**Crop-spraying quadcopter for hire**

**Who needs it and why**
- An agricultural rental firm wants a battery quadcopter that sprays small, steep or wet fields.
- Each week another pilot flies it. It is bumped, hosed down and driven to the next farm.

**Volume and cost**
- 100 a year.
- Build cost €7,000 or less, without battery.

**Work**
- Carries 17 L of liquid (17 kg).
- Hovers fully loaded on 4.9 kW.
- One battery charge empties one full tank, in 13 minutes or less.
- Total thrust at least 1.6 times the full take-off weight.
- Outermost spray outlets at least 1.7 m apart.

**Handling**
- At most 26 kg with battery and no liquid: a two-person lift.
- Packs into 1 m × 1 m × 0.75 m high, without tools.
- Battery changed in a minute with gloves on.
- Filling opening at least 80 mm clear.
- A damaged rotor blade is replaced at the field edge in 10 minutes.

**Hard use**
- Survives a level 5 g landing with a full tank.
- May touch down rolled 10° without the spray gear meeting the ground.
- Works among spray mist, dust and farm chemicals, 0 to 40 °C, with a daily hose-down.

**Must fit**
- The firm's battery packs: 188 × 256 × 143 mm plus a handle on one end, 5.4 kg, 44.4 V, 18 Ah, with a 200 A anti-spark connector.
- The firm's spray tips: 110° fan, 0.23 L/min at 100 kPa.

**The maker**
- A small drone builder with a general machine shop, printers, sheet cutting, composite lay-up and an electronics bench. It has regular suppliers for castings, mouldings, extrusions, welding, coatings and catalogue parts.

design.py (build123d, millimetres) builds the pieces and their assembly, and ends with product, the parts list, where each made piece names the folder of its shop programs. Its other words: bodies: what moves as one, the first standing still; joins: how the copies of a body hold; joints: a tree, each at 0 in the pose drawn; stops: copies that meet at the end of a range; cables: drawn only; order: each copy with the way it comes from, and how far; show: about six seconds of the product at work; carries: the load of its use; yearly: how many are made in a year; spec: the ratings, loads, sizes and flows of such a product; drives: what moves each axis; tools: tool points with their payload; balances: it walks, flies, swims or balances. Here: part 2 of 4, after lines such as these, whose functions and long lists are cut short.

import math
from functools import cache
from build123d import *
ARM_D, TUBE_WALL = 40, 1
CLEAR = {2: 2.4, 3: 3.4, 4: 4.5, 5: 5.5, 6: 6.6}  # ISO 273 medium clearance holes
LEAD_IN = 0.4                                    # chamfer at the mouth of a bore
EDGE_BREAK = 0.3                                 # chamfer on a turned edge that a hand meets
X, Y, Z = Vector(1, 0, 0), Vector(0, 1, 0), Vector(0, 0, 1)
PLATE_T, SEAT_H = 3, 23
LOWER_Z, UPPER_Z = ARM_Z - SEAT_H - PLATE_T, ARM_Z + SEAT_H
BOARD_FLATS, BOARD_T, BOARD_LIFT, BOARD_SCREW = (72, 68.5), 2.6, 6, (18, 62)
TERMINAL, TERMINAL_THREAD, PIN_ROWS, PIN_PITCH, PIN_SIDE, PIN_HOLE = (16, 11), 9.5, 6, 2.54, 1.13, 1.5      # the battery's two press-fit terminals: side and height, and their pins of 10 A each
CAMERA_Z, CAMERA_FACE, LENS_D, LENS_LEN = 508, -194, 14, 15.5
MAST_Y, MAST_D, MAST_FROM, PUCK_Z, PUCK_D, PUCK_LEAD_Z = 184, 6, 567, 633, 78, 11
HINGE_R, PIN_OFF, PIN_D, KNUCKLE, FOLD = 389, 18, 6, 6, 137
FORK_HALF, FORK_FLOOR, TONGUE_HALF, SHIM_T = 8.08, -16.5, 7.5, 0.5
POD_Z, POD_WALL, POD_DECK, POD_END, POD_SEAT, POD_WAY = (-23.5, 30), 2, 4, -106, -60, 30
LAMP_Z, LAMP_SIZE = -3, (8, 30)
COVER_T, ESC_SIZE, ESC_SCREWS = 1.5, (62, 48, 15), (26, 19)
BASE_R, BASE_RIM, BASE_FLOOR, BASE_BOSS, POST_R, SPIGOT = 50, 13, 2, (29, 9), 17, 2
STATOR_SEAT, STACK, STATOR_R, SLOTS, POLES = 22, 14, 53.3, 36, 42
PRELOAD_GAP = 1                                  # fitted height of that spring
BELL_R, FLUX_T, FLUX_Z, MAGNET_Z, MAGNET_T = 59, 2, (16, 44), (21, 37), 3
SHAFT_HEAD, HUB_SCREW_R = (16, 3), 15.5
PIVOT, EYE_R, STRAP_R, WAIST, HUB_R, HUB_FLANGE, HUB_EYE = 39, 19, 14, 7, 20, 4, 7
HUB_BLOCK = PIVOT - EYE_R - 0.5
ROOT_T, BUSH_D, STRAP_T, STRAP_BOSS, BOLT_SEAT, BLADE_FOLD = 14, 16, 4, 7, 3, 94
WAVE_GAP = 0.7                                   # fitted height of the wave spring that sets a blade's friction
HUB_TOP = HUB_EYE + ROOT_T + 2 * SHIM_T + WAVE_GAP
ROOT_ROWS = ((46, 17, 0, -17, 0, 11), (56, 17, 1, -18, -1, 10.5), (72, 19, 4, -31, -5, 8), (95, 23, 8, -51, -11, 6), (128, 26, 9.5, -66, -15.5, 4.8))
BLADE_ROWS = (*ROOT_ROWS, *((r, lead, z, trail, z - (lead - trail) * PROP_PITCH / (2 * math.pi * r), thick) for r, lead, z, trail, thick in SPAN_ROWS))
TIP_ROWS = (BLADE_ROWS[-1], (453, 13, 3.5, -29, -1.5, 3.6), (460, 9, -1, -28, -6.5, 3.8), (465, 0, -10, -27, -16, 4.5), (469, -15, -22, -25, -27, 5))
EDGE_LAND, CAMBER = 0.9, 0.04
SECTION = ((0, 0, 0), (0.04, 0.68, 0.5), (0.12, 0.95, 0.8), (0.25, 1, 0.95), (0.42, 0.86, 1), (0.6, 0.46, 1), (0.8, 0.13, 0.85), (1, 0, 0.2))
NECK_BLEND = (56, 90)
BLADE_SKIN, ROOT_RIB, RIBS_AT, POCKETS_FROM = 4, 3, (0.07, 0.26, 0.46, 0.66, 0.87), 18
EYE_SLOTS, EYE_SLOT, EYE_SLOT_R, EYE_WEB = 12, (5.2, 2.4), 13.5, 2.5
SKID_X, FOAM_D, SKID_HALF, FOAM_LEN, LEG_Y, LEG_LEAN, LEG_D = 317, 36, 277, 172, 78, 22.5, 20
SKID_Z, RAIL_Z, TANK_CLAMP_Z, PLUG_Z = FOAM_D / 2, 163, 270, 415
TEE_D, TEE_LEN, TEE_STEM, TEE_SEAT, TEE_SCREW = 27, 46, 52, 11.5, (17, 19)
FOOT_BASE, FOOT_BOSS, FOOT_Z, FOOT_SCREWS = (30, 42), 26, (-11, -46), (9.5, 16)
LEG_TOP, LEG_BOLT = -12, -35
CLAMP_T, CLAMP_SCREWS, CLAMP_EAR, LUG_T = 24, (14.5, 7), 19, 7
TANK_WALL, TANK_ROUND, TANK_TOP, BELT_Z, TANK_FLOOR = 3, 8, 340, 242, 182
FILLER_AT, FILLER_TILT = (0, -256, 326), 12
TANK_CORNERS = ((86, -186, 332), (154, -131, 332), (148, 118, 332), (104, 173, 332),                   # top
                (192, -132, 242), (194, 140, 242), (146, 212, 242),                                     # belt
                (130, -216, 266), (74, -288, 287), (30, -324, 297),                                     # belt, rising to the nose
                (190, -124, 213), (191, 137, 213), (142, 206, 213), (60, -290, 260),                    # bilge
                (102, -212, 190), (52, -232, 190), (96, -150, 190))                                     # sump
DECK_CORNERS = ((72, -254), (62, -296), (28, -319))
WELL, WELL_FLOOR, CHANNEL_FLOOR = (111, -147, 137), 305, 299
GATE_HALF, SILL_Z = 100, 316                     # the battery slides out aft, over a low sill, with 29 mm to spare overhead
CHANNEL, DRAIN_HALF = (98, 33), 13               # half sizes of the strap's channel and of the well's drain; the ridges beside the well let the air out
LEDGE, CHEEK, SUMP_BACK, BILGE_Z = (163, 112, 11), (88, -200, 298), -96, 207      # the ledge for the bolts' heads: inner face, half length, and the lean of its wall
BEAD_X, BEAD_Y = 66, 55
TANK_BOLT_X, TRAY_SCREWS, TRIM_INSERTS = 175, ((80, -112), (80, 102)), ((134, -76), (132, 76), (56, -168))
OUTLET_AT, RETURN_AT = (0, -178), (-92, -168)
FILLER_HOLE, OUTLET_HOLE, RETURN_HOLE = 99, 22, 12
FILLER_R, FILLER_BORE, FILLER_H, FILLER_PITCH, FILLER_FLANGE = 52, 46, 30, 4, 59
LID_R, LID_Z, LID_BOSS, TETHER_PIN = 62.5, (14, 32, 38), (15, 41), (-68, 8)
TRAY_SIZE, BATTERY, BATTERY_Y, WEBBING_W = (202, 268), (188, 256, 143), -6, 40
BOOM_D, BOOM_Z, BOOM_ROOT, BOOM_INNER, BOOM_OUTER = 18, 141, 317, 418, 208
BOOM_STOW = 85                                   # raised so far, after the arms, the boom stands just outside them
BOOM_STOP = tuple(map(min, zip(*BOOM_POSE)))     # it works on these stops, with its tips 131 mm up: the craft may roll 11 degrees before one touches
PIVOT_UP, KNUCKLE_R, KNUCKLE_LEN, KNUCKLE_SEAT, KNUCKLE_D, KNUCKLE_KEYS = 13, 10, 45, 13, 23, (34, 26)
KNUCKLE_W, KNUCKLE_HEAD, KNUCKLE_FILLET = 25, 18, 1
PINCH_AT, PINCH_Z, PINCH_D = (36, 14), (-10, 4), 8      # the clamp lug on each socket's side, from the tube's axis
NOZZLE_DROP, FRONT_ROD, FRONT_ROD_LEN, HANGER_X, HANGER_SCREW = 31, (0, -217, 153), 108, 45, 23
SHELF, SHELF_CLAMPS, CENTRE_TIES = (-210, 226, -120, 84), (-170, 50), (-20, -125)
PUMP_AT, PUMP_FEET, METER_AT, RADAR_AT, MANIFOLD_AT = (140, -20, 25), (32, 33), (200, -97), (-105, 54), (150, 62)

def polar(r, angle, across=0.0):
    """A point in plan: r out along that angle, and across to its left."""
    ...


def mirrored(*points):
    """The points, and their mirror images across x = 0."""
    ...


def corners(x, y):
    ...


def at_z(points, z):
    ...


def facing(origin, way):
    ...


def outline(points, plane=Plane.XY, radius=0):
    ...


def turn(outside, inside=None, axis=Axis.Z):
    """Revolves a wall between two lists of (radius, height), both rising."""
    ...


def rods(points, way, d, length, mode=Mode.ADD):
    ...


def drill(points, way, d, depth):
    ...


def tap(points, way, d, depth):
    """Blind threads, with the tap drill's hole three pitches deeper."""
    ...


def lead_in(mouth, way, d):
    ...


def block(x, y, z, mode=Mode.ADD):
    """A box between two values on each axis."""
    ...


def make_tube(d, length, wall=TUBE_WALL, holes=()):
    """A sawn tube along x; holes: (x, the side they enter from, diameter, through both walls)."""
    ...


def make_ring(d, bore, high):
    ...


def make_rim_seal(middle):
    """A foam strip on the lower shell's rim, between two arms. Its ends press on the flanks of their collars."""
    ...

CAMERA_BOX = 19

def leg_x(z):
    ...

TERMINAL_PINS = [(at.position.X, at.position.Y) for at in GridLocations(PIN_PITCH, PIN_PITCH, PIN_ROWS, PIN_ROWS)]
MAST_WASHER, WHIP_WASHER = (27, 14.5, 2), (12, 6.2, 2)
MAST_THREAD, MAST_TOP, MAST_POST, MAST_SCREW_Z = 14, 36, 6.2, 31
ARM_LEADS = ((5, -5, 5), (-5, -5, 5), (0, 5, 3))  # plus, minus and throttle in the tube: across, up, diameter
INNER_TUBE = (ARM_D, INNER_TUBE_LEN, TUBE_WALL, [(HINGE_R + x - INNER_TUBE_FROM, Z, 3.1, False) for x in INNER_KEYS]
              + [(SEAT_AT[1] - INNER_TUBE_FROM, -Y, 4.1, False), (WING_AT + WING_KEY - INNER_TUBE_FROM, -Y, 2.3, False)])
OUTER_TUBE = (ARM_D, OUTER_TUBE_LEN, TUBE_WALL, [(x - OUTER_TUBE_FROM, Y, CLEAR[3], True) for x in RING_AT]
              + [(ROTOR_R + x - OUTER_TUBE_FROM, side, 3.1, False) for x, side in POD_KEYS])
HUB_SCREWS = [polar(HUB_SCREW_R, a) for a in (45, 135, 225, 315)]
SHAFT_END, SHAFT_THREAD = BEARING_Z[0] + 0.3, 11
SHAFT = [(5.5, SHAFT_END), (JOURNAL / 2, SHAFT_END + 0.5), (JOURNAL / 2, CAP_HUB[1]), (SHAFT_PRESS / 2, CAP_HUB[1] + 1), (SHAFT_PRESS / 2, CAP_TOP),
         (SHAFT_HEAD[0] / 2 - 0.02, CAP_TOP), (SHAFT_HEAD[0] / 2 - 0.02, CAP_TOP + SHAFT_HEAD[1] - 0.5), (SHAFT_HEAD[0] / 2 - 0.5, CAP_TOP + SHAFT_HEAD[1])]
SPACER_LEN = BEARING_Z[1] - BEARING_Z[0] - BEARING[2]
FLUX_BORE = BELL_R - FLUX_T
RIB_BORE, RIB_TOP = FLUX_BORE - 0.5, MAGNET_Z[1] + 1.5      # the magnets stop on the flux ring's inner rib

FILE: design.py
FLUX_RING = ([(BELL_R - EDGE_BREAK, FLUX_Z[0]), (BELL_R, FLUX_Z[0] + EDGE_BREAK), (BELL_R, FLUX_Z[1] - EDGE_BREAK), (BELL_R - EDGE_BREAK, FLUX_Z[1])],
             [(FLUX_BORE + LEAD_IN, FLUX_Z[0]), (FLUX_BORE, FLUX_Z[0] + LEAD_IN), (FLUX_BORE, MAGNET_Z[1]), (RIB_BORE, MAGNET_Z[1]), (RIB_BORE, RIB_TOP), (FLUX_BORE, RIB_TOP),
              (FLUX_BORE, FLUX_Z[1] - LEAD_IN), (FLUX_BORE + LEAD_IN, FLUX_Z[1])])
OUTER_SPACER, INNER_SPACER, END_WASHER = (27.9, 25, SPACER_LEN - PRELOAD_GAP), (16, 12.2, SPACER_LEN), (16.5, 5.5, 2)      # outside, bore, height
BUSH, BLADE_SHIM, HINGE_SHIM = (BUSH_D - 0.1, 6.2, HUB_TOP - HUB_EYE), (2 * STRAP_R - 2, BUSH_D + 0.3, SHIM_T), (2 * KNUCKLE - 1, PIN_D + 0.3, SHIM_T)


def make_rotor_shaft():
    """Pressed into the cap; its head carries the thrust and centres the hub."""
    with BuildPart() as shaft:
        turn(SHAFT)
        tap([(0, 0, SHAFT_END)], Z, 5, SHAFT_THREAD)
    return shaft.part


def make_stator():
    """The laminated core on its spider."""
    with BuildPart() as stator:
        with BuildSketch():
            Circle(40)
            Circle(36, mode=Mode.SUBTRACT)
            Circle(POST_R + 3)
            with PolarLocations(28, 6):
                Rectangle(18, 4)
            with PolarLocations(46, SLOTS):
                Rectangle(13, 3.4)
            with PolarLocations(STATOR_R - 0.9, SLOTS):
                Rectangle(1.5, 7)
            Circle(POST_R + 0.03, mode=Mode.SUBTRACT)
        extrude(amount=STACK)
    return stator.part


def make_winding():
    """A coil on each tooth, joined by the ring of their ends."""
    with BuildPart() as coil:
        with BuildSketch(Plane.YZ.offset(40.2)):
            with Locations((0, STACK / 2)):
                RectangleRounded(6.8, STACK + 7, 2.5)
                Rectangle(3.4, STACK, mode=Mode.SUBTRACT)
        extrude(amount=11.2)
    with BuildPart() as winding:
        with PolarLocations(0, SLOTS):
            add(coil.part)
        turn([(43, -5), (43, -2.5)], [(37, -5), (37, -2.5)])
    return winding.part


def make_magnet_ring():
    outer = BELL_R - FLUX_T - 0.03
    with BuildPart() as ring:
        with BuildSketch():
            Circle(outer)
            Circle(outer - MAGNET_T, mode=Mode.SUBTRACT)
            with PolarLocations(outer - MAGNET_T, POLES):
                Rectangle(4.6, 1.6, mode=Mode.SUBTRACT)
        extrude(amount=MAGNET_Z[1] - MAGNET_Z[0])
    return ring.part


# ---------------------------------------------------------------- propeller
def dogbone(eye, waist, middle=0):
    with BuildSketch() as sketch:
        with Locations(*mirrored((PIVOT, 0))):
            Circle(eye)
        Rectangle(2 * PIVOT, 2 * waist)
        if middle:
            Circle(middle)
        fillet([v for v in sketch.vertices() if abs(abs(v.Y) - waist) < 0.01], 4.2 if eye < STRAP_R else 8)
    return sketch.sketch


HUB_HOLE, HUB_WINDOW, WINDOW_X, TRIM_Z = 8, (10, 7), 11.5, 13


def make_hub():
    """Its centre block stops the blades at both ends of their fold."""
    with BuildPart() as hub:
        extrude(dogbone(STRAP_R - 3, WAIST), HUB_EYE)
        extrude(dogbone(STRAP_R - 3, WAIST, HUB_R), HUB_FLANGE)
        with BuildSketch():
            RectangleRounded(2 * HUB_BLOCK, 2 * WAIST, 0.5)
        extrude(amount=HUB_TOP)
        with BuildSketch(Plane.XZ):
            with Locations(*mirrored((WINDOW_X, TRIM_Z))):
                RectangleRounded(*HUB_WINDOW, 3.2)
        extrude(amount=WAIST, both=True, mode=Mode.SUBTRACT)
        drill([(0, 0, 0)], Z, SHAFT_HEAD[0], SHAFT_HEAD[1] + 0.5)
        lead_in((0, 0, 0), Z, SHAFT_HEAD[0])
        drill(at_z(HUB_SCREWS, 0), Z, CLEAR[4], HUB_FLANGE)
        drill(at_z(mirrored((PIVOT, 0)), 0), Z, 6, HUB_EYE)
        drill([(0, -WAIST, TRIM_Z)], Y, 3, 2 * WAIST)       # for the screws that trim the balance across the blades
    return hub.part


def make_hub_strap():
    with BuildPart() as strap:
        extrude(dogbone(STRAP_R, WAIST + 1), STRAP_T)
        rods(at_z(mirrored((PIVOT, 0)), 0), Z, 2 * STRAP_R - 5, STRAP_BOSS)
        drill(at_z(mirrored((PIVOT, 0)), 0), Z, 6.2, STRAP_BOSS)
        drill(at_z(mirrored((PIVOT, 0)), BOLT_SEAT), Z, 12, STRAP_BOSS)
        drill([(0, 0, 0)], Z, HUB_HOLE, STRAP_T)
    return strap.part


def even(rows, count):
    """Rows at even steps, on curves that pass through the given ones and never overshoot them."""
    steps = [math.hypot(b[0] - a[0], 1.5 * (b[4] - a[4])) for a, b in zip(rows, rows[1:])]
    rates = [[(v - u) / h for u, v in zip(a, b)] for a, b, h in zip(rows, rows[1:], steps)]
    slopes = [rates[0], *([2 * p * q / (p + q) if p * q > 0 else 0 for p, q in zip(a, b)] for a, b in zip(rates, rates[1:])), rates[-1]]
    out = []
    for i in range(count):
        s, k = i * sum(steps) / (count - 1), 0
        while k < len(steps) - 1 and s > steps[k]:
            s, k = s - steps[k], k + 1
        t, h = s / steps[k], steps[k]
        out.append([(1 + 2 * t) * (1 - t) ** 2 * a + t * (1 - t) ** 2 * h * p + t * t * (3 - 2 * t) * b + t * t * (t - 1) * h * q
                    for a, b, p, q in zip(rows[k], rows[k + 1], slopes[k], slopes[k + 1])])
    return out


def aerofoil(row, side, hand):
    """The upper (1), lower (-1) or camber line (0) of a section, from the leading edge; hand 1 turns anticlockwise."""
    r, lead_y, lead_z, trail_y, trail_z, thick = row
    arch = CAMBER * max(lead_y - trail_y - 24, 0) * 1.3
    points, out = [], min(max((r - NECK_BLEND[0]) / (NECK_BLEND[1] - NECK_BLEND[0]), 0), 1)
    for s, wing, neck in SECTION:
        half = EDGE_LAND / 2 + (thick - EDGE_LAND) / 2 * (neck + (wing - neck) * out)
        points.append((r - PIVOT, hand * (lead_y + (trail_y - lead_y) * s), lead_z + (trail_z - lead_z) * s + 4 * arch * s * (1 - s) + side * half))
    return Edge.make_spline(points, parameters=[0, 0.06, 0.14, 0.27, 0.43, 0.61, 0.8, 1])


BLADE_SPANS = (even(BLADE_ROWS, 20), even(TIP_ROWS, 7))


def blade_section(row, hand):
    upper, lower = aerofoil(row, 1, hand), aerofoil(row, -1, hand)
    return Face(Wire([upper, Edge.make_line(upper @ 1, lower @ 1), lower, Edge.make_line(lower @ 0, upper @ 0)]))


def root_cores(hand):
    """The pockets under the blade's neck, between ribs that run along the pull of rotation."""
    def rib(s, side):
        (_, y), *further = [(r - PIVOT, hand * (lead + (trail - lead) * s + side * ROOT_RIB / 2)) for r, lead, _, trail, _, _ in ROOT_ROWS[1:]]
        return [(math.sqrt(POCKETS_FROM ** 2 - y ** 2), y), *further]

    under_skin = Pos(0, 0, -BLADE_SKIN) * Solid.make_loft([blade_section(row, hand).outer_wire() for row in BLADE_SPANS[0][:6]])
    with BuildPart() as cores:
        for front, back in zip(RIBS_AT, RIBS_AT[1:]):
            extrude(outline((rib(front, -1) + rib(back, 1)[::-1])[::-hand], Plane.XY.offset(-ROOT_T), 0.8), 2 * ROOT_T, taper=1)
        add(under_skin, mode=Mode.INTERSECT)
    return cores.solids()


def make_blade(hand):
    """At 3,780 rpm it pulls 4.5 kN: 18 MPa across the eye, 60 at the edge of its hole, and 21 across the neck.
    Blades are paired by their moment about the eye, within 0.1 %."""
    cores = root_cores(hand)
    with BuildPart() as wing:
        for span in BLADE_SPANS:
            loft([blade_section(row, hand) for row in span])
    with BuildPart() as blade:
        with BuildSketch():
            Circle(EYE_R)
            add(outline([(0, -EYE_R), (8, -EYE_R), (13, -13), (13, 13), (8, EYE_R), (0, EYE_R)]))      # its shoulders meet the hub's block
        extrude(amount=ROOT_T / 2, both=True, taper=1)
        add(wing.part)
        for s in (1, -1):
            with BuildSketch(Plane((0, 0, s * ROOT_T / 2), x_dir=X, z_dir=(0, 0, -s))):
                with PolarLocations(EYE_SLOT_R, EYE_SLOTS):
                    SlotOverall(*EYE_SLOT, rotation=90)
            extrude(amount=(ROOT_T - EYE_WEB) / 2, taper=1, mode=Mode.SUBTRACT)
        add(cores, mode=Mode.SUBTRACT)
        drill([(0, 0, -ROOT_T)], Z, BUSH_D, 2 * ROOT_T)
    return blade.part


# ---------------------------------------------------------------- undercarriage
def up_leg(z):
    """How far along a leg that height lies, from the skid."""
    return (z - SKID_Z) / math.cos(math.radians(LEG_LEAN))


LEG_LEN = up_leg(LOWER_Z) + LEG_TOP - TEE_SEAT
LEG = (LEG_D, LEG_LEN, TUBE_WALL, [(x, Y, CLEAR[4], True) for x in (LEG_LEN + LEG_BOLT - LEG_TOP, up_leg(TANK_CLAMP_Z) - CLAMP_SCREWS[1] - TEE_SEAT)])
SKID, RAIL = (LEG_D, 2 * SKID_HALF - 4), (LEG_D, 2 * (LEG_Y - TEE_SEAT))
FOAM = (FOAM_D, FOAM_LEN, (FOAM_D - LEG_D) / 2)
PUCK_SCREW_Z, PUCK_BOSS = -3, 7
MAST_KEYS = (UPPER_Z + PLATE_T + MAST_SCREW_Z, PUCK_Z + PUCK_SCREW_Z)
MAST_SCREW_LEN, MAST_SCREW_TIP = 10, 2.3         # the flat tip bears with its rim in the mast's bore
MAST_SCREW_X = MAST_SCREW_LEN - math.sqrt((MAST_D / 2 - TUBE_WALL) ** 2 - (MAST_SCREW_TIP / 2) ** 2)
MAST = (MAST_D, PUCK_Z + 10 - MAST_FROM, TUBE_WALL, [(z - MAST_FROM, -Z, 3.1, False) for z in MAST_KEYS])
PLATE_UP = Z.rotate(Axis.Y, LEG_LEAN)            # the vertical, as a leg on the +x side sees it
FOOT_SEATS = [Vector(u, v).rotate(Axis.Y, LEG_LEAN) for u, v in corners(*FOOT_SCREWS)]
FOOT_THREAD = 24


def make_leg_socket():
    """Along its leg."""
    with BuildPart() as socket:
        with BuildSketch(Plane.XY.offset(FOOT_Z[0])):
            RectangleRounded(*FOOT_BASE, 4)
        extrude(amount=20)
        split(bisect_by=Plane((0, 0, 0), z_dir=PLATE_UP), keep=Keep.BOTTOM)
        with BuildSketch(Plane.XY.offset(FOOT_Z[1])):
            RectangleRounded(FOOT_BOSS, FOOT_BOSS, 9)
        extrude(amount=FOOT_Z[0] - FOOT_Z[1])
        drill([(0, 0, LEG_TOP)], -Z, LEG_D + 0.1, 40)
        lead_in(Z * FOOT_Z[1], Z, LEG_D + 0.1)
        drill([(0, -20, LEG_BOLT)], Y, CLEAR[4], 40)
        drill(FOOT_SEATS, -PLATE_UP, 4, FOOT_THREAD)
    return socket.part


def clamp_ear(middle, way, half):
    """Holes of a thread-forming screw across a slit: clear in the near ear, a pilot in the far one."""
    drill([middle], way, 3.8, half + 10)
    drill([middle], -way, 2.8, half)


EAR = 8


def make_tee():
    """The stem is along z, the sleeve along y; two screws draw the slit shut on both tubes."""
    with BuildPart() as tee:
        rods([(0, -TEE_LEN / 2, 0)], Y, TEE_D, TEE_LEN)
        rods([(0, 0, 0)], Z, TEE_D - 1.5, TEE_STEM)
        rods([(0, 0, TEE_STEM - 9)], Z, TEE_D + 1, 6)
        extrude(outline([(-TEE_LEN / 2, 4), (TEE_LEN / 2, 4), (TEE_LEN / 2, 23), (8, 37), (-8, 37), (-TEE_LEN / 2, 23)], Plane.YZ, 2), EAR, both=True)
        drill([(0, -TEE_LEN, 0)], Y, LEG_D, 2 * TEE_LEN)
        drill([(0, 0, TEE_SEAT)], Z, LEG_D, TEE_STEM)
        block((-0.6, 0.6), (-TEE_LEN, TEE_LEN), (0, TEE_STEM), Mode.SUBTRACT)
        for s in (1, -1):
            clamp_ear((0, s * TEE_SCREW[0], TEE_SCREW[1]), X, EAR)
    return tee.part


CLAMP_SEAT = Vector(TANK_BOLT_X - leg_x(TANK_CLAMP_Z), 0, BELT_Z - TANK_CLAMP_Z).rotate(Axis.Y, LEG_LEAN)    # where the tank hangs, as the leg sees it


def make_tank_clamp():
    """Along its leg, with a level lug on the tank's ledge. A bolt through the leg sets its height, and with it the battery's headroom."""
    level = X.rotate(Axis.Y, LEG_LEAN)
    lug = [CLAMP_SEAT + level * u + PLATE_UP * v for u, v in ((7, LUG_T), (-6, LUG_T), (-6, 0), (27, 0))]
    side = [(CLAMP_EAR, -12), (CLAMP_EAR, 12), (-13, 12), (-20, 4), *((p.X, p.Z) for p in lug), (-13, -12)]
    with BuildPart() as clamp:
        extrude(outline(side, Plane.XZ, [2, 2, 3, 3, 3.2, 1, 1, 1, 3.2]), CLAMP_T / 2, both=True)
        drill([(0, 0, -40)], Z, LEG_D, 60)
        lead_in((0, 0, 12), -Z, LEG_D)
        block((0, 23), (-1.5, 1.5), (-14, 14), Mode.SUBTRACT)
        for s in (1, -1):
            drill([(CLAMP_SCREWS[0], 0, s * CLAMP_SCREWS[1])], -Y, CLEAR[4], CLAMP_T)
            drill([(CLAMP_SCREWS[0], 0, s * CLAMP_SCREWS[1])], Y, 4, CLAMP_T)
        drill([(0, -CLAMP_T / 2, -CLAMP_SCREWS[1])], Y, CLEAR[4], CLAMP_T)
        drill([CLAMP_SEAT], PLATE_UP, CLEAR[5], LUG_T + 1)
    return clamp.part


PLUG_FACE, PLUG_SCREWS, PLUG_Y, CLIP_T, CLIP_HALF = 18, (-42, -22), 30 - LEG_Y, 8, 13


def make_plug_clip():
    """Glued on the rear leg, it carries the battery connector on a gusseted arm, which a mating push of 80 N bends with 5 MPa."""
    leg = Z.rotate(Axis.Y, -LEG_LEAN)
    back, end = PLUG_FACE - CLIP_T, PLUG_SCREWS[0] - 6
    with BuildPart() as clip:
        rods([-leg * 15], leg, LEG_D + 6, 32)
        extrude(outline([(PLUG_FACE, end), (PLUG_FACE, 9), (0, 9), (0, -10), (back, -17), (back, end)]), CLIP_HALF, both=True)
        drill([-leg * 30], leg, LEG_D + 0.3, 60)
        drill([(PLUG_FACE, y, 0) for y in PLUG_SCREWS], -X, CLEAR[3], CLIP_T)
    return clip.part


# ---------------------------------------------------------------- tank
FILLER = Plane(FILLER_AT, x_dir=X, z_dir=Z.rotate(Axis.X, FILLER_TILT))
# moulded pockets for the inserts: (places, the way into the tank, thread)
TANK_INSERTS = ((at_z(mirrored(*TRAY_SCREWS), WELL_FLOOR), -Z, 3), (at_z(mirrored(*TRIM_INSERTS), TANK_TOP), -Z, 4),
                (at_z(mirrored((HANGER_X, FRONT_ROD[1] + HANGER_SCREW)), TANK_FLOOR), Z, 4))
POCKET_DEEP = {3: 8, 4: 10}
# The tank rests on four large washers. Their bolts pass through moulded wells, in sleeves that take the tightening; a 5 g landing presses the plastic with 1.3 MPa
# The wells' core pins are drafted, and stand five walls or more from the mould's side, so that the powder runs round them.
TANK_BOLTS, TANK_SLEEVE = at_z(corners(TANK_BOLT_X, LEG_Y), BILGE_Z), (10, BELT_Z - BILGE_Z, 2)
BOLT_WELL, WELL_DRAFT, WELL_MOUTH = 10.4, 3, 2


def bolt_well(inset):
    """A well's core pin, from the bilge up to the ledge, with rounded mouths; or the wall round it."""
    high, top = TANK_SLEEVE[1], BOLT_WELL / 2 + inset
    foot = top + high * math.tan(math.radians(WELL_DRAFT))
    if inset:
        return Solid.make_cone(foot, top, high)
    lip = 1.1 * WELL_MOUTH
    side = [(0, -1), (foot + lip, -1), (foot + lip, 0), (foot, 0), (top, high), (top + lip, high), (top + lip, high + 1), (0, high + 1)]
    with BuildPart() as pin:
        with BuildSketch(Plane.XZ) as sketch:
            Polygon(*side, align=None)
            fillet([v for v in sketch.vertices() if min(abs(v.X - foot), abs(v.X - top)) < 0.01], WELL_MOUTH)
        revolve(axis=Axis.Z)
    return pin.part


def rounded(points, radius):
    """The solid within that radius of the body that these corners span."""
    with BuildPart() as body:
        ConvexPolyhedron(points)
        offset(amount=radius)
    return body.part


@cache
def tank_body(inset):
    """The tank's outside, or the room a wall further in."""
    sunk = FILLER.offset(-TANK_ROUND)
    deck = [(x, y, sunk.origin.Z + (y - sunk.origin.Y) * math.tan(math.radians(FILLER_TILT))) for x, y in DECK_CORNERS]
    r, high = 5, 400
    half, front, back = WELL[0] - r, WELL[1] + r, WELL[2] - r
    well = mirrored((half, front, WELL_FLOOR + r), (half, back, WELL_FLOOR + r), (half + 9, front - 9, high), (half + 9, back + 9, high))
    bilge = mirrored((260, SUMP_BACK + r, BILGE_Z - r), (260, 260, BILGE_Z - r), (260, SUMP_BACK - 60, 140), (260, 260, 140))
    x, y, z = CHEEK[0] + r, CHEEK[1] - r, CHEEK[2] + r
    cheek = ((x, y, z), (x + 80, y - 28, z), (x, y - 130, z), (x + 80, y - 130, z), (x - 30, y + 22, high), (x + 80, y - 16.5, high), (x - 30, y - 130, high), (x + 80, y - 130, high))
    ledge = [(x, s * y, z) for s in (1, -1) for x, y, z in ((LEDGE[0] + r, LEDGE[1] - 14, BELT_Z + r), (260, LEDGE[1] + 10, BELT_Z + r),
                                                            (LEDGE[0] - LEDGE[2], LEDGE[1] - 8, high), (260, LEDGE[1] + 20, high))]
    channel = [(x, y, z) for w, z in ((0, CHANNEL_FLOOR + r), (5, high)) for x, y in corners(CHANNEL[0] - r + w, CHANNEL[1] - r + w)]
    drain = mirrored(*((x, y, z) for y in (0, 260) for x, z in ((DRAIN_HALF - r, CHANNEL_FLOOR + r - 2), (DRAIN_HALF + 30, high))))
    gate = mirrored(*((x, y, z) for y in (60, 260) for x, z in ((GATE_HALF - r, SILL_Z + r), (GATE_HALF + 4, high))))
    bead = [(BEAD_X + u, BEAD_Y + v, BILGE_Z + z) for w, z in ((6, 1), (16, -12)) for u, v in corners(w, 95 + w)]      # stiffens the floor
    scoops = [(well, 6), (bilge, 3), *(([(s * x, y, z) for x, y, z in points], edge) for points, edge in ((cheek, 2), (ledge, 3), (bead, 6)) for s in (1, -1)),
              (gate, 3), (channel, 3), (drain, 3)]
    scoops = [(rounded(points, r + inset), edge - inset) for points, edge in scoops]
    hull, pin = rounded(mirrored(*TANK_CORNERS, *deck), TANK_ROUND - inset), bolt_well(inset)
    with BuildPart() as tank:
        add(hull)
        for scoop, edge in scoops:
            add(scoop, mode=Mode.SUBTRACT)
            if edge > 0:
                fillet(tank.edges(Select.NEW), edge)
        add([Pos(p) * pin for p in TANK_BOLTS], mode=Mode.SUBTRACT)
        for points, way, d in TANK_INSERTS:
            drill([Vector(p) - way for p in points], way, d + 1 + 2 * inset, POCKET_DEEP[d] + 1)
            if inset:
                cup = Solid.make_cylinder((d + 1) / 2 + inset, 2 * inset, Plane((0, 0, -1.15 * inset)))
                cup = cup.fillet(inset - 0.01, cup.edges().filter_by(GeomType.CIRCLE).sort_by(Axis.Z)[-1:])
                add([facing(Vector(p) + way * POCKET_DEEP[d], way) * cup for p in points], mode=Mode.SUBTRACT)
    return tank.part


def make_tank():
    outside, room = tank_body(0), tank_body(TANK_WALL)
    with BuildPart() as tank:
        add(outside)
        add(room, mode=Mode.SUBTRACT)
        drill([FILLER.origin + FILLER.z_dir], -FILLER.z_dir, FILLER_HOLE, 8)
        drill([(*OUTLET_AT, TANK_FLOOR - 1)], Z, OUTLET_HOLE, 8)
        drill([(*RETURN_AT, TANK_TOP + 1)], -Z, RETURN_HOLE, 8)
    return tank.part


FILLER_NECK = ([(FILLER_HOLE / 2 - 0.7, -3), (FILLER_HOLE / 2 - 0.2, -2.5), (FILLER_HOLE / 2 - 0.2, 0), (FILLER_FLANGE, 0), (FILLER_FLANGE, 3), (FILLER_R - 2.6, 3), (FILLER_R - 2.6, 13),
                (FILLER_R, 13), (FILLER_R, FILLER_H - 2.4), (FILLER_R - 2.4, FILLER_H)], [(FILLER_BORE, -3), (FILLER_BORE, FILLER_H)])
LID = ([(LID_R - 1, LID_Z[0]), (LID_R, LID_Z[0] + 1), (LID_R, LID_Z[2] - 3), (LID_R - 1, LID_Z[2] - 1), (LID_R - 3, LID_Z[2]), (LID_BOSS[0], LID_Z[2]), (LID_BOSS[0], LID_BOSS[1] - 0.5), (LID_BOSS[0] - 0.5, LID_BOSS[1])],
       [(FILLER_R, LID_Z[0]), (FILLER_R, LID_Z[1] - 7), (FILLER_R + 0.3, LID_Z[1] - 7), (FILLER_R + 0.3, LID_Z[1] - 0.4), (5, LID_Z[1] - 0.4), (5, LID_BOSS[1])])
LID_GRIPS, LID_GRIP, LID_PANELS = 12, (22, 2), 4
LID_GASKET = (2 * FILLER_R - 1, 2 * FILLER_BORE - 4, 2)
TETHER_PEG, TETHER_LUGS, TETHER_BARB = (0, FILLER_R + 3), (12, 13), 0.75
OUTLET = ([(9.5, -14), (10, -13.5), (10, -3), (18, -3), (18, 0), (OUTLET_HOLE / 2 - 0.2, 0), (OUTLET_HOLE / 2 - 0.2, 2.5), (OUTLET_HOLE / 2 - 0.7, 3)], [(7, -14), (7, 3)])


def make_turned(profile):
    with BuildPart() as piece:
        turn(*profile)
    return piece.part


def make_filler_neck():
    """Spin-welded into the tank; the hole in its flange keys the tether ring."""
    with BuildPart() as neck:
        turn(*FILLER_NECK)
        drill([(*TETHER_PEG, 0)], Z, 3, 3)
    return neck.part


def make_filler_cap():
    with BuildPart() as cap:
        turn(*LID)
        drill([(*polar(LID_R - LID_GRIP[1] + LID_GRIP[0], 360 * k / LID_GRIPS + 15), LID_Z[0] + 9) for k in range(LID_GRIPS)], Z, 2 * LID_GRIP[0], 20)
        with BuildSketch(Plane.XY.offset(LID_Z[2] - 2.5)) as panels:
            Circle(LID_R - 12)
            Circle(LID_BOSS[0] + 4, mode=Mode.SUBTRACT)
            with PolarLocations(35, LID_PANELS, 30):
                Rectangle(44, 12, mode=Mode.SUBTRACT)
            fillet(panels.vertices(), 4.2)
        extrude(amount=3, mode=Mode.SUBTRACT)
    return cap.part

def make_tether_ring():
    """Slit between its lugs, it springs over the neck's thread and catches under it; the strap's screw then holds the slit shut."""
    with BuildPart() as ring:
        turn([(LID_R - 2, 3), (LID_R - 2, 13)], [(FILLER_R + 0.5, 3), (FILLER_R + 0.5, 9), (FILLER_R - TETHER_BARB, 11.5), (FILLER_R - TETHER_BARB, 13)])
        block((-0.4, 0.4), (-LID_R, 0), (0, 14), Mode.SUBTRACT)
        for s, out in zip((1, -1), TETHER_LUGS):
            block((s * 7.3, s * out), (TETHER_PIN[0], 5 - LID_R), (4, 12))
            rods([(s * 7.3, *TETHER_PIN)], X * s, 8, out - 7.3)
        with BuildSketch(Plane.YZ):
            with Locations((0, 8)):
                SlotOverall(30, 4.5)
        extrude(amount=70, both=True, mode=Mode.SUBTRACT)
        rods([(*TETHER_PEG, 1)], Z, 2.6, 3)
        drill([(0, *TETHER_PIN)], X, 3.2, TETHER_LUGS[0])
        drill([(0, *TETHER_PIN)], -X, 2.3, TETHER_LUGS[1])
    return ring.part


def make_tether_strap():
    (y, z), top = TETHER_PIN, LID_BOSS[1] + 1
    with BuildPart() as strap:
        with BuildSketch(Plane.YZ):
            with BuildLine():
                FilletPolyline((-10, top), (-28, top), (-58, top + 6), (y - 8, top - 8), (y - 6, z + 10), (y, z), radius=9)
            trace(line_width=1.6)
            with Locations((y, z)):
                Circle(3.8)
        extrude(amount=7, both=True)
        rods([(0, 0, top - 1)], Z, 26, 2)
        drill([(0, 0, top - 2)], Z, 14.6, 4)
        drill([(-8, y, z)], X, 3.2, 16)
    return strap.part


TRAY_HOLES = mirrored(*TRAY_SCREWS)
# The moulded tank's length scatters by 1.1 %, which moves each insert 1.5 mm to or from the middle of the four. The screw slots point at that middle,
# so they take this up, and the tank's growth in the sun, and still hold the tray in place. The heads lie in recesses under the battery's pads
TRAY_MIDDLE = Vector(0, sum(y for _, y in TRAY_SCREWS) / len(TRAY_SCREWS))
TRAY_SLOT, TRAY_TRAVEL, TRAY_RECESS, TRAY_SEAT = 3.6, 2, 7, 1.6      # width (ISO 273 coarse), travel each way, width of the recess, height of its floor
TRAY_SLOT_ENDS = [[Vector(hole) + (Vector(hole) - TRAY_MIDDLE).normalized() * s * TRAY_TRAVEL for s in (1, -1)] for hole in TRAY_HOLES]


def make_battery_tray():
    """Slotted to drain, and waisted for the strap."""
    with BuildPart() as tray:
        with BuildSketch() as sketch:
            with Locations((0, BATTERY_Y)):
                RectangleRounded(*TRAY_SIZE, 10)
            with Locations(*mirrored((BATTERY[0] / 2 + 10, 0))):
                RectangleRounded(20, WEBBING_W + 10, 4, mode=Mode.SUBTRACT)
            for s in (1, -1):
                with Locations(*[(s * 40, BATTERY_Y + 26 * k) for k in range(-3, 4)]):
                    SlotOverall(66, 12, rotation=s * 30, mode=Mode.SUBTRACT)
        extrude(amount=PLATE_T)
        for width, floor in ((TRAY_SLOT, 0), (TRAY_RECESS, TRAY_SEAT)):
            with BuildSketch(Plane.XY.offset(floor)):
                for hole, (end, _) in zip(TRAY_HOLES, TRAY_SLOT_ENDS):
                    SlotCenterPoint(hole, end, width)
            extrude(amount=PLATE_T, mode=Mode.SUBTRACT)
    return tray.part


# ---------------------------------------------------------------- spray boom
HOSE_DROP, KNUCKLE_SLOT, KNUCKLE_PLAY, KNUCKLE_HOLE, KNUCKLE_LAND = 17, 14, 0.2, 5.3, 12
KNUCKLE_WASHER, KNUCKLE_SPRING = (18, 5.5, 2), (15, 5.2, 1.55)      # outside, bore, height as fitted


def knuckle_socket(way, key, past=0):
    """A slit boom socket under the pivot, running off along x, with a flat top that is the folded stop; past: how far its head reaches beyond the pivot."""
    half, (x, y) = KNUCKLE_W / 2, (way * v for v in PINCH_AT)
    rods([(0, 0, -PIVOT_UP)], X * way, KNUCKLE_D, KNUCKLE_LEN)
    rods([(-way * past, 0, -PIVOT_UP)], X * way, KNUCKLE_W, KNUCKLE_HEAD + past)
    block((-way * past, way * KNUCKLE_HEAD), (-half, half), (-PIVOT_UP, 0))
    with BuildSketch(Plane.XY.offset(PINCH_Z[0] - PIVOT_UP)) as lug:
        SlotCenterPoint((x, y / 2), (x, y), PINCH_D)
    extrude(lug.sketch, PINCH_Z[1] - PINCH_Z[0])
    drill([(way * KNUCKLE_SEAT, 0, -PIVOT_UP)], X * way, BOOM_D, KNUCKLE_LEN)
    lead_in((way * KNUCKLE_LEN, 0, -PIVOT_UP), -X * way, BOOM_D)
    block((way * (KNUCKLE_HEAD + 4), way * KNUCKLE_LEN), (0, 2 * y), (-PIVOT_UP - 0.6, -PIVOT_UP + 0.6), Mode.SUBTRACT)
    drill([(x, y, -PIVOT_UP)], Z, 3.2, PIVOT_UP)
    drill([(x, y, -PIVOT_UP)], -Z, 2.3, PIVOT_UP)
    drill([(way * key, 0, 0)], -Z, 3.2, 6)
    drill([(way * key, 0, 0)], -Z, 6.5, PIVOT_UP - KNUCKLE_D / 2 + 0.5)


def knuckle_relief(start, width):
    """Room for the other half's eye, from that y on, with rounded corners."""
    room = Solid.make_cylinder(KNUCKLE_R + KNUCKLE_FILLET, width, Plane(Y * start, z_dir=Y))
    add(room.fillet(KNUCKLE_FILLET, room.edges().filter_by(GeomType.CIRCLE)), mode=Mode.SUBTRACT)


def make_boom_fork(stop, upright_stop):
    """Its face is cut at the angle of the stop, and carries the boom at work. An M5 bolt draws its ears on to the tongue, through disc springs and large washers."""
    with BuildPart() as fork:
        knuckle_socket(-1, KNUCKLE_KEYS[0], 6)
        split(bisect_by=Plane((0, 0, 0), z_dir=X.rotate(Axis.Y, -stop)), keep=Keep.BOTTOM)
        if upright_stop:
            extrude(outline([(0, 0), polar(KNUCKLE_HEAD, BOOM_STOW), (-6, KNUCKLE_HEAD - 1), (-KNUCKLE_HEAD, 0)], Plane.XZ), KNUCKLE_W / 2, both=True)
        rods([(0, -KNUCKLE_W / 2, 0)], Y, 2 * KNUCKLE_R, KNUCKLE_W)
        knuckle_relief(-KNUCKLE_SLOT / 2, KNUCKLE_SLOT)
        drill([(0, -KNUCKLE_W / 2, 0)], Y, KNUCKLE_HOLE, KNUCKLE_W)
        rods([(-7, 0, -PIVOT_UP - HOSE_DROP)], X, 14, 5)         # the hose runs through this eye
        drill([(-KNUCKLE_LEN, 0, -PIVOT_UP - HOSE_DROP)], X, 9.5, 2 * KNUCKLE_LEN)
    return fork.part


def make_boom_tongue():
    """Its neck is 14 mm square, and bears 21 N m fore and aft. The eye is sunk round the bolt, so that it rubs on an outer land."""
    half = (KNUCKLE_SLOT - KNUCKLE_PLAY) / 2
    with BuildPart() as tongue:
        knuckle_socket(1, KNUCKLE_KEYS[1])
        for start in (half, -half - KNUCKLE_W):
            knuckle_relief(start, KNUCKLE_W)
        rods([(0, -half, 0)], Y, 2 * KNUCKLE_R, 2 * half)
        for s in (1, -1):
            drill([(0, s * half, 0)], -Y * s, KNUCKLE_LAND, 0.4)
        drill([(0, -half, 0)], Y, KNUCKLE_HOLE, 2 * half)
    return tongue.part


def keyed(length, *keys):
    return (BOOM_D, length, TUBE_WALL, [(x, Z, 2.3, False) for x in keys])


FORK_KEY, TONGUE_KEY = (key - KNUCKLE_SEAT for key in KNUCKLE_KEYS)
CENTRE_LEN, INNER_LEN, OUTER_LEN = 2 * (BOOM_ROOT - KNUCKLE_SEAT), BOOM_INNER - 2 * KNUCKLE_SEAT, BOOM_OUTER - KNUCKLE_SEAT + 15
CENTRE_BOOM, INNER_BOOM = keyed(CENTRE_LEN, FORK_KEY, CENTRE_LEN - FORK_KEY), keyed(INNER_LEN, TONGUE_KEY, INNER_LEN - FORK_KEY)
OUTER_BOOM = (BOOM_D, OUTER_LEN, TUBE_WALL, [(TONGUE_KEY, Z, 2.3, False), (BOOM_OUTER - KNUCKLE_SEAT, Z, CLEAR[4], True), (BOOM_OUTER - KNUCKLE_SEAT, Y, 2.3, True)])
FRONT_BOOM = (BOOM_D, FRONT_ROD_LEN, TUBE_WALL, [(FRONT_ROD_LEN / 2, Z, CLEAR[4], True), (FRONT_ROD_LEN / 2, Y, 2.3, True)])
CROSS_UP, CROSS_EARS = RAIL_Z - BOOM_Z, (-15.5, 16.5)


def make_cross_clamp():
    """Holds the centre boom, along x, under a rail."""
    with BuildPart() as clamp:
        rods([(-13, 0, 0)], X, BOOM_D + 7, 26)
        rods([(0, -13, CROSS_UP)], Y, LEG_D + 7, 26)
        block((-9, 9), (-9, 9), (0, CROSS_UP))
        block((-6, 6), (-EAR, EAR), (CROSS_EARS[0] - 5, 0))
        block((-EAR, EAR), (-6, 6), (CROSS_UP, CROSS_UP + CROSS_EARS[1] + 5))
        drill([(-20, 0, 0)], X, BOOM_D, 40)
        drill([(0, -20, CROSS_UP)], Y, LEG_D, 40)
        block((-20, 20), (-0.6, 0.6), (-30, 0), Mode.SUBTRACT)
        block((-0.6, 0.6), (-20, 20), (CROSS_UP, 60), Mode.SUBTRACT)
        clamp_ear((0, 0, CROSS_EARS[0]), -Y, EAR)
        clamp_ear((0, 0, CROSS_UP + CROSS_EARS[1]), X, EAR)
    return clamp.part


NOZZLE_BOSS, HOLDER_HALF, NOZZLE_TOP, HOLDER_SEAT, HANGER_SEAT = 14, 12.5, NOZZLE_DROP - 10.5, 11.5, TANK_FLOOR - FRONT_ROD[2] - 5


def make_nozzle_holder():
    """One screw passes through holder and tube into the nozzle body; a square pocket keys the body's boss, and two side screws take up the play."""
    with BuildPart() as holder:
        with BuildSketch(Plane.YZ):
            with Locations((0, -1.5)):
                RectangleRounded(2 * HOLDER_HALF, 29, 7)
        extrude(amount=10, both=True)
        rods([(10, 0, 0)], X, 29, 4)
        rods([(10, 0, 12)], X, 9, 4)
        rods([(0, 0, 0)], Z, 14, 16)
        drill([(0, -HOLDER_HALF, 0)], Y, 3.2, 2 * HOLDER_HALF)
        drill([(-20, 0, 0)], X, BOOM_D + 0.3, 40)
        drill([(0, 0, -20)], Z, CLEAR[4], 40)
        drill([(0, 0, HOLDER_SEAT)], Z, 8, 10)
        half = NOZZLE_BOSS / 2 + 0.2
        block((-half, half), (-half, half), (-20, NOZZLE_TOP - NOZZLE_DROP), Mode.SUBTRACT)
    return holder.part


def make_hanger():
    with BuildPart() as hanger:
        with BuildSketch(Plane.YZ):
            RectangleRounded(26, 26, 8)
            add(outline([(-10, 0), (10, 0), (16, HANGER_SEAT), (HANGER_SCREW + 7, HANGER_SEAT), (HANGER_SCREW + 7, HANGER_SEAT + 5), (-10, HANGER_SEAT + 5)], radius=1.5))
            Circle(BOOM_D / 2 + 0.15, mode=Mode.SUBTRACT)
        extrude(amount=8, both=True)
        drill([(0, HANGER_SCREW, HANGER_SEAT)], Z, CLEAR[4], 5)
    return hanger.part


SHELF_Z0, SHELF_BOLT = BOOM_Z + BOOM_D / 2, 14
SHELF_BOLTS = [(x, s * SHELF_BOLT) for x in SHELF_CLAMPS for s in (1, -1)]
PUMP_SCREWS = [(PUMP_AT[0] + u, PUMP_AT[1] + v) for u, v in corners(*PUMP_FEET)]
METER_SCREWS, RADAR_SCREWS = [(METER_AT[0], METER_AT[1] + s * 16) for s in (1, -1)], [(RADAR_AT[0] + s * 30, RADAR_AT[1]) for s in (1, -1)]
SHELF_HOLES = ((SHELF_BOLTS + METER_SCREWS + RADAR_SCREWS + [MANIFOLD_AT], CLEAR[3]), (PUMP_SCREWS, CLEAR[4]))


def make_pump_plate():
    x0, x1, y0, y1 = SHELF
    with BuildPart() as plate:
        with BuildSketch():
            add(outline([(x0, y0), (x1, y0), (x1, y1), (x0, y1)], radius=12))
            for x, y, w, h in ((-60, -6, 180, 40), (-135, -72, 120, 66), (10, -72, 140, 66), (125, -88, 60, 36), (25, 50, 150, 44), (-175, 52, 42, 40), (195, 50, 36, 44)):
                with Locations((x, y)):
                    RectangleRounded(w, h, 8, mode=Mode.SUBTRACT)
        extrude(amount=PLATE_T)
        for points, d in SHELF_HOLES:
            drill(at_z(points, 0), Z, d, PLATE_T)
    return plate.part


def make_plate_clip():
    """Draws the pump plate down on the centre boom."""
    with BuildPart() as clip:
        rods([(-7, 0, 0)], X, BOOM_D + 6, 14)
        block((-7, 7), (-SHELF_BOLT - 5, SHELF_BOLT + 5), (-2, 12))
        block((-8, 8), (-30, 30), (BOOM_D / 2 - 0.6, 13), Mode.SUBTRACT)
        drill([(-8, 0, 0)], X, BOOM_D, 16)
        block((-8, 8), (-BOOM_D / 2, BOOM_D / 2), (0, 13), Mode.SUBTRACT)
        drill([(0, SHELF_BOLT, -2), (0, -SHELF_BOLT, -2)], Z, CLEAR[3], 12)
        drill([(0, SHELF_BOLT, -2), (0, -SHELF_BOLT, -2)], -Z, 6.4, 12)
    return clip.part


# ---------------------------------------------------------------- pieces that share a form
def make_nose_seal():
    return make_rim_seal(270)


def make_tail_seal():
    return make_rim_seal(90)


def make_side_seal():
    return make_rim_seal(0)


def make_mast():
    return make_tube(*MAST)


def make_inner_tube():
    return make_tube(*INNER_TUBE)


def make_outer_tube():
    return make_tube(*OUTER_TUBE)


def make_leg():
    return make_tube(*LEG)


def make_skid():
    return make_tube(*SKID)


def make_tank_sleeve():
    return make_tube(*TANK_SLEEVE)


def make_skid_sleeve():
    return make_tube(*FOAM)


def make_rail():
    return make_tube(*RAIL)


def make_centre_boom():
    return make_tube(*CENTRE_BOOM)


def make_inner_boom():
    return make_tube(*INNER_BOOM)


def make_outer_boom():
    return make_tube(*OUTER_BOOM)


def make_front_boom():
    return make_tube(*FRONT_BOOM)


def make_hinge_shim():
    return make_ring(*HINGE_SHIM)


def make_blade_shim():
    return make_ring(*BLADE_SHIM)


def make_blade_bush():
    return make_ring(*BUSH)


def make_outer_spacer():
    return make_ring(*OUTER_SPACER)


def make_inner_spacer():
    return make_ring(*INNER_SPACER)


def make_end_washer():
    return make_ring(*END_WASHER)


def make_flux_ring():
    return make_turned(FLUX_RING)


def make_mast_washer():
    return make_ring(*MAST_WASHER)


def make_whip_washer():
    return make_ring(*WHIP_WASHER)


def make_cap_gasket():
    return make_ring(*LID_GASKET)


def make_anticlockwise_blade():
    return make_blade(1)


def make_clockwise_blade():
    return make_blade(-1)


def make_outlet():
    return make_turned(OUTLET)


def make_root_fork():
    return make_boom_fork(BOOM_STOP[0], True)


def make_tip_fork():
    return make_boom_fork(BOOM_STOP[1], False)


PAD, BATTERY_PAD = (50, 36, 4), (22, 236, 2)


def make_pad(length, width, thick):
    """Self-adhesive foam."""
    with BuildPart() as pad:
        with BuildSketch():
            RectangleRounded(length, width, 4)
        extrude(amount=thick)
    return pad.part


def make_damping_pad():
    return make_pad(*PAD)


def make_battery_pad():
    return make_pad(*BATTERY_PAD)


# ---------------------------------------------------------------- bought units
SOCKET_DEEP = 4


def socket(mouth, way, width=8, high=5):
    """A keyed socket in a face that looks along way."""
    with BuildSketch(Plane(mouth, x_dir=Y if way.Z else Z.cross(way), z_dir=way)) as opening:
        Rectangle(width, high)
        with Locations((0, high / 2)):
            Rectangle(2, 1.6)
    extrude(opening.sketch, -SOCKET_DEEP, mode=Mode.SUBTRACT)


def make_case(length, width, high, sockets=(), threads=()):
    """A cased module on z = 0, with M3 holes in its underside, and sockets in its sides: (way, place along that side)."""
    with BuildPart() as case:
        with BuildSketch():
            RectangleRounded(length, width, 4)
        extrude(amount=high)
        fillet(case.edges().group_by(Axis.Z)[-1], 1.5)
        for way, at in sockets:
            socket((way.X * length / 2, at, high / 2) if way.X else (at, way.Y * width / 2, high / 2), way)
        if threads:
            drill(at_z(threads, 0), Z, 3, 7)
    return case.part


CONTROLLER_SOCKETS = [*((way, y) for way in (X, -X) for y in (10, -10)), (Y, -14), (Y, 0), (Y, 14), (-Y, 0)]      # four throttles, two supplies, receiver and bus
RECEIVER_SOCKETS = [(X, 0), (-X, 0), (-Y, 0), (Y, -10)]      # two antennas, flight controller and camera
BUS_SOCKETS = [(X, 0), (-X, 0), (Y, 0), (Y, 11), (-Y, 11)]
BOOT_Z, BOOT_LEN, BOOT_WALL, BOOTS_Y, LAMP_LEAD = 9, 4, 1.2, (8, -8, 0), 2      # plus, minus and throttle leave at the rear
PHASE_POSTS, PHASE_POST, BULLET_D, PHASE_PLUG_H, PHASE_LEAD = [(-25, 10 * k, ESC_SIZE[2]) for k in (1, 0, -1)], (6.5, 5), 4, 12, 3.5


def make_speed_controller():
    """The supply, throttle and lamp leads are potted in, and leave by moulded boots. Each phase socket stands on a post, which its plug's boot seals."""
    case, end = make_case(*ESC_SIZE, threads=corners(*ESC_SCREWS)[::2]), ESC_SIZE[0] / 2
    with BuildPart() as controller:
        add(case)
        for way, y, d in (*((-X, y, d) for y, (_, _, d) in zip(BOOTS_Y, ARM_LEADS)), (X, 0, LAMP_LEAD)):
            rods([(way.X * end, y, BOOT_Z)], way, d + 2 * BOOT_WALL, BOOT_LEN)
            drill([(way.X * end, y, BOOT_Z)], way, d, BOOT_LEN)
        rods(PHASE_POSTS, Z, *PHASE_POST)
        drill(PHASE_POSTS, Z, BULLET_D, PHASE_POST[1])
    return controller.part


def make_phase_plug():
    """A bullet in a boot that is moulded on to its lead; the skirt is 0.3 tight on the controller's post."""
    d, high = PHASE_POST
    with BuildPart() as plug:
        turn([(4.6, 0), (4.6, high + 2), (PHASE_LEAD / 2 + 1, PHASE_PLUG_H)])
        drill([(0, 0, 0)], Z, d - 0.3, high)
        rods([(0, 0, 0.5)], Z, BULLET_D, high)
        drill([(0, 0, PHASE_PLUG_H)], -Z, PHASE_LEAD, SOCKET_DEEP)
    return plug.part


def make_wave_spring():
    return make_ring(26, 17, WAVE_GAP)


def make_preload_spring():
    return make_ring(27.5, 23, PRELOAD_GAP)


def make_knuckle_spring():
    return make_ring(*KNUCKLE_SPRING)


def make_lamp():
    with BuildPart() as lamp:
        with BuildSketch(Plane.YZ):
            RectangleRounded(LAMP_SIZE[0] - 0.3, LAMP_SIZE[1] - 0.3, 2)
        extrude(amount=POD_WALL)
        block((-6, 0), (-7, 7), (-17, 17))
        socket((-6, 0, -6), -X)
    return lamp.part


def make_camera():
    half = CAMERA_BOX / 2
    with BuildPart() as camera:
        block((-half, half), (0, CAMERA_BOX), (-half, half))
        rods([(0, 0, 0)], -Y, LENS_D, LENS_LEN)
        fillet(camera.edges().sort_by(Axis.Y)[0], 3)
        for s in (1, -1):
            drill([(s * half, half, 0)], -X * s, 2, 5)
        socket((0, CAMERA_BOX, 0), Y, 8, 8)
    return camera.part


def make_puck():
    r = PUCK_D / 2
    with BuildPart() as puck:
        turn([(PUCK_BOSS, -6), (PUCK_BOSS, 0), (r - 4, 0), (r - 1, 2), (r, 5), (r, 14), (r - 2, 18), (r - 8, 20), (17, 21), (16, 22)], [(MAST_D / 2 + 0.05, -6), (MAST_D / 2 + 0.05, 10), (0, 10), (0, 22)])
        rods([(0, r - 4, PUCK_LEAD_Z)], Y, 11, 12)
        drill([(0, r + 4, PUCK_LEAD_Z)], -Z, 3, 6)
        drill([Z * PUCK_SCREW_Z], X, 3, PUCK_BOSS)
    return puck.part


def make_whip():
    """An SMA bulkhead with a knuckled dipole."""
    with BuildPart() as whip:
        turn([(4.5, -27), (4.5, -8), (5.5, -8), (5.5, 0), (3, 0), (3, 10)])
        way = X.rotate(Axis.Y, 3)
        rods([(0, 0, -26)], way, 8, 82)
        with Locations((0, 0, -26), Vector(0, 0, -26) + way * 82):
            Sphere(4.6)
    return whip.part


def make_grommet(hole, panel, lip, wall=2, leads=()):
    """With leads, (x, y, diameter), it is closed by a membrane that grips each, and is slit, so that it goes round a finished harness."""
    r = hole / 2
    with BuildPart() as grommet:
        turn([(r + 2, -2), (r + 2, 0), (r, 0), (r, panel), (r + lip, panel), (r + lip - 1, panel + 2)], [(r - wall, -2), (r - wall, panel + 2)])
        if leads:
            rods([(0, 0, 0)], Z, hole, panel)
        for x, y, d in leads:
            drill([(x, y, 0)], Z, d, panel)
            block((min(x, 0), hole), (-0.1, 0.1), (-2, panel + 2), Mode.SUBTRACT)
            if y:
                block((-0.1, 0.1), (0, y), (0, panel), Mode.SUBTRACT)
    return grommet.part


BATTERY_LEADS, SENSOR_LEADS = ((0, 6, 10.5), (0, -6, 10.5), (-8, 0, 3)), ((0, 4.5, 5), (0, -4.5, 4))


LUG_PALM, LUG_BARREL, LUG_AXIS = (14, 2.5), (12.5, 12, 32), 5      # width and thickness; diameter over the sleeve, and its ends; the barrel's height


def make_board_terminal():
    """A tinned brass block. Only the corners of its square pins bite into the plated holes (IEC 60352-5)."""
    side, high = TERMINAL
    with BuildPart() as terminal:
        block((-side / 2, side / 2), (-side / 2, side / 2), (0, high))
        with BuildSketch() as pins:
            with Locations(*TERMINAL_PINS):
                Rectangle(PIN_SIDE, PIN_SIDE)
        extrude(pins.sketch, -BOARD_T - 0.9)
        drill([(0, 0, high)], -Z, 6, TERMINAL_THREAD)
    return terminal.part


def make_battery_lug():
    """Crimped on its lead at the bench; it passes the holes in the lower shell and the lower plate."""
    (wide, thick), (d, start, end) = LUG_PALM, LUG_BARREL
    with BuildPart() as lug:
        with BuildSketch():
            SlotCenterPoint((start / 2, 0), (start, 0), wide)
            Circle(CLEAR[6] / 2, mode=Mode.SUBTRACT)
        extrude(amount=thick)
        rods([(start, 0, LUG_AXIS)], X, d, end - start)
        drill([(end, 0, LUG_AXIS)], -X, BATTERY_LEADS[0][2], SOCKET_DEEP)
    return lug.part


def make_battery():
    w, l, h = BATTERY
    with BuildPart() as battery:
        with BuildSketch() as plan:
            Rectangle(w, l)
            chamfer(plan.vertices(), 12)
            fillet(plan.vertices(), 6)
        extrude(amount=h)
        fillet(battery.edges().group_by(Axis.Z)[-1], 4)
        for s in (1, -1):
            face = Plane((0, s * l / 2, h / 2), x_dir=X, z_dir=-Y * s)
            with BuildSketch(face):
                Rectangle(100, h - 16)
            extrude(amount=1.5, mode=Mode.SUBTRACT)
            with BuildSketch(face.offset(0.3)):
                with GridLocations(1, 27, 1, 3):
                    Rectangle(100, 2)
                Rectangle(2, h - 16)
                with GridLocations(50, 1, 2, 1):
                    Rectangle(2, 74, rotation=42)
            extrude(amount=1.2)
            with BuildSketch(Plane((s * w / 2, 0, h / 2), x_dir=Y, z_dir=-X * s)):
                with GridLocations(140, 1, 2, 1):
                    RectangleRounded(70, h - 30, 6)
            extrude(amount=1.5, mode=Mode.SUBTRACT)
        with BuildSketch(Plane.XY.offset(h - 36)):           # the handle on its rear face
            with Locations((0, l / 2)):
                RectangleRounded(124, 76, 12)
                RectangleRounded(100, 56, 6, mode=Mode.SUBTRACT)
            Rectangle(w, l - 6, mode=Mode.SUBTRACT)
        extrude(amount=18)
    return battery.part


def make_webbing():
    w, h = BATTERY[0], BATTERY[2] + BATTERY_PAD[2] + PLATE_T
    with BuildPart() as strap:
        with BuildSketch(Plane.XZ):
            with Locations((0, h / 2)):
                RectangleRounded(w + 3, h + 3, 2)
                Rectangle(w, h, mode=Mode.SUBTRACT)
        extrude(amount=WEBBING_W / 2, both=True)
    return strap.part


PLUG_SIZE, PLUG_PARTS = (26, 32), (0, 34, 68, 104)


def make_connector(part):
    """The battery connector along y: 0 the socket, 1 its ribbed grip, 2 the plug."""
    start, end = PLUG_PARTS[part], PLUG_PARTS[part + 1]
    with BuildPart() as connector:
        with BuildSketch(Plane.XZ.offset(-start)):
            RectangleRounded(*PLUG_SIZE, 5)
        extrude(amount=start - end, taper=8 * (part == 2))
        rods([(0, PLUG_PARTS[1], 0)], Y, 16, 50, Mode.SUBTRACT if part else Mode.ADD)
        if part == 0:
            drill([(-PLUG_SIZE[0] / 2, y - PLUG_Y, 0) for y in PLUG_SCREWS], X, 3, 7)
        if part == 1:
            for y in (5, 14):
                with BuildSketch(Plane.XZ.offset(-start - y)):
                    Rectangle(40, 40)
                    RectangleRounded(PLUG_SIZE[0] - 4, PLUG_SIZE[1] - 4, 3, mode=Mode.SUBTRACT)
                extrude(amount=-4, mode=Mode.SUBTRACT)
    return connector.part


PUMP_IN, PUMP_OUT = (-68, 0, PUMP_AT[2]), (-28, -46, PUMP_AT[2])
PUMP_SOCKETS = (((-50, 16, 37), -X), ((-50, 18, 17), -X), ((-8, -27, 20), -Y))      # supply, bus, flow meter


def make_pump():
    high = PUMP_AT[2]
    with BuildPart() as pump:
        with BuildSketch():
            RectangleRounded(2 * PUMP_FEET[0] + 12, 2 * PUMP_FEET[1] + 12, 5)
        extrude(amount=5)
        rods([(0, 0, high)], X, 48, 85)
        fillet(pump.edges().sort_by(Axis.X)[-1], 3)
        drill([(85, 0, high)], -X, 16, 1)
        with BuildSketch(Plane.YZ):
            with Locations((0, high)):
                RectangleRounded(54, 48, 10)
        extrude(amount=-50)
        for port, way, d in ((PUMP_IN, X, 12), (PUMP_OUT, Y, 8)):
            rods([port], way, d + 8, 20)
            drill([port], way, d + 0.2, 16)
        drill(at_z(corners(*PUMP_FEET), 0), Z, 4, 5)
        for mouth, way in PUMP_SOCKETS:
            socket(mouth, way, 9, 6)
    return pump.part


METER_HALF, HOSE_UP, PORT_DROP = 24, 11, 27


def make_flow_meter():
    with BuildPart() as meter:
        with BuildSketch():
            SlotOverall(42, 12, rotation=90)
        extrude(amount=6)
        rods([(0, 0, 0)], Z, 24, 22)
        rods([(-METER_HALF, 0, HOSE_UP)], X, 15, 2 * METER_HALF)
        drill([(-METER_HALF, 0, HOSE_UP)], X, 8.2, 2 * METER_HALF)
        drill([(0, 16, 0), (0, -16, 0)], Z, 3, 6)
        socket((0, 4, 22), Z, 8, 5)
    return meter.part


def make_manifold():
    """A push-in block with one inlet and three outlets, hung under the pump plate."""
    with BuildPart() as manifold:
        block((-20, 20), (-8, 8), (-PORT_DROP - 9, 0))
        rods([(-28, 0, -PORT_DROP)], X, 15, 56)
        rods(mirrored((12, -6, -PORT_DROP)), -Y, 14, 16)
        drill([(-28, 0, -PORT_DROP)], X, 8.2, 56)
        drill(mirrored((12, -7, -PORT_DROP)), -Y, 8.2, 15)
        drill(mirrored((12, 0, -PORT_DROP)), -Y, 6, 8)
        drill([(0, 0, 0)], -Z, 3, 6)
    return manifold.part


def make_collet():
    with BuildPart() as collet:
        turn([(5, 0), (5, 1.5), (7, 1.5), (7, 4)], [(4.1, 0), (4.1, 4)], Axis.X)
    return collet.part


def make_bleed_valve():
    """A sprung poppet that opens at 6 bar, so that the pump cannot blow a hose off; its tab lifts it by hand."""
    with BuildPart() as valve:
        turn([(7.5, -17), (7.5, -5), (6, -4), (6, 4), (7.5, 5), (7.5, 17)], [(4.1, -17), (4.1, 17)], Axis.X)
        rods([(0, 0, 5)], Z, 8, 6)
        block((-8, 8), (-1.5, 1.5), (10, 15))
    return valve.part


ELBOW_MOUTH = (0, 24, -13)


def make_outlet_elbow():
    """An M14 push-in elbow with a mesh strainer that stands up in the sump."""
    with BuildPart() as elbow:
        turn([(9, -22), (9, -5), (10, -5), (10, 0), (7, 0), (7, 16), (5.5, 16), (5.5, 45)])
        rods([(0, 0, ELBOW_MOUTH[2])], Y, 17, ELBOW_MOUTH[1])
        drill([(0, 0, -17)], Z, 9, 60)
        drill([(0, 0, ELBOW_MOUTH[2])], Y, 12.2, ELBOW_MOUTH[1])
        for z in (21, 29, 37):
            drill([(-8, 0, z)], X, 5, 16)
    return elbow.part


def make_vent_valve():
    """Lets air into the tank as it empties, and no liquid out; its flange keeps the tether on the cap."""
    with BuildPart() as valve:
        turn([(4, -9), (5, -8), (5, 0), (7, 0), (7, 2.3), (15, 2.3), (15, 5), (13.5, 6.5)], [(1, -9), (1, 6.5)])
    return valve.part


def make_return_barb():
    """Its stem squeezes the grommet's wall by a fifth, and its barb catches under it."""
    with BuildPart() as barb:
        turn([(3.6, -11), (4.9, -7.2), (4.4, -7.2), (4.4, 0), (7, 0), (7, 2), (5.5, 2), (5.5, 14)])
        rods([(0, 0, 8)], -X, 11, 14)
        drill([(0, 0, -11)], Z, 5, 21)
        drill([(0, 0, 8)], -X, 8.2, 14)
    return barb.part


NOZZLE_HALF, FITTING_LEN, NOZZLE_STEM = 31, 27, -55
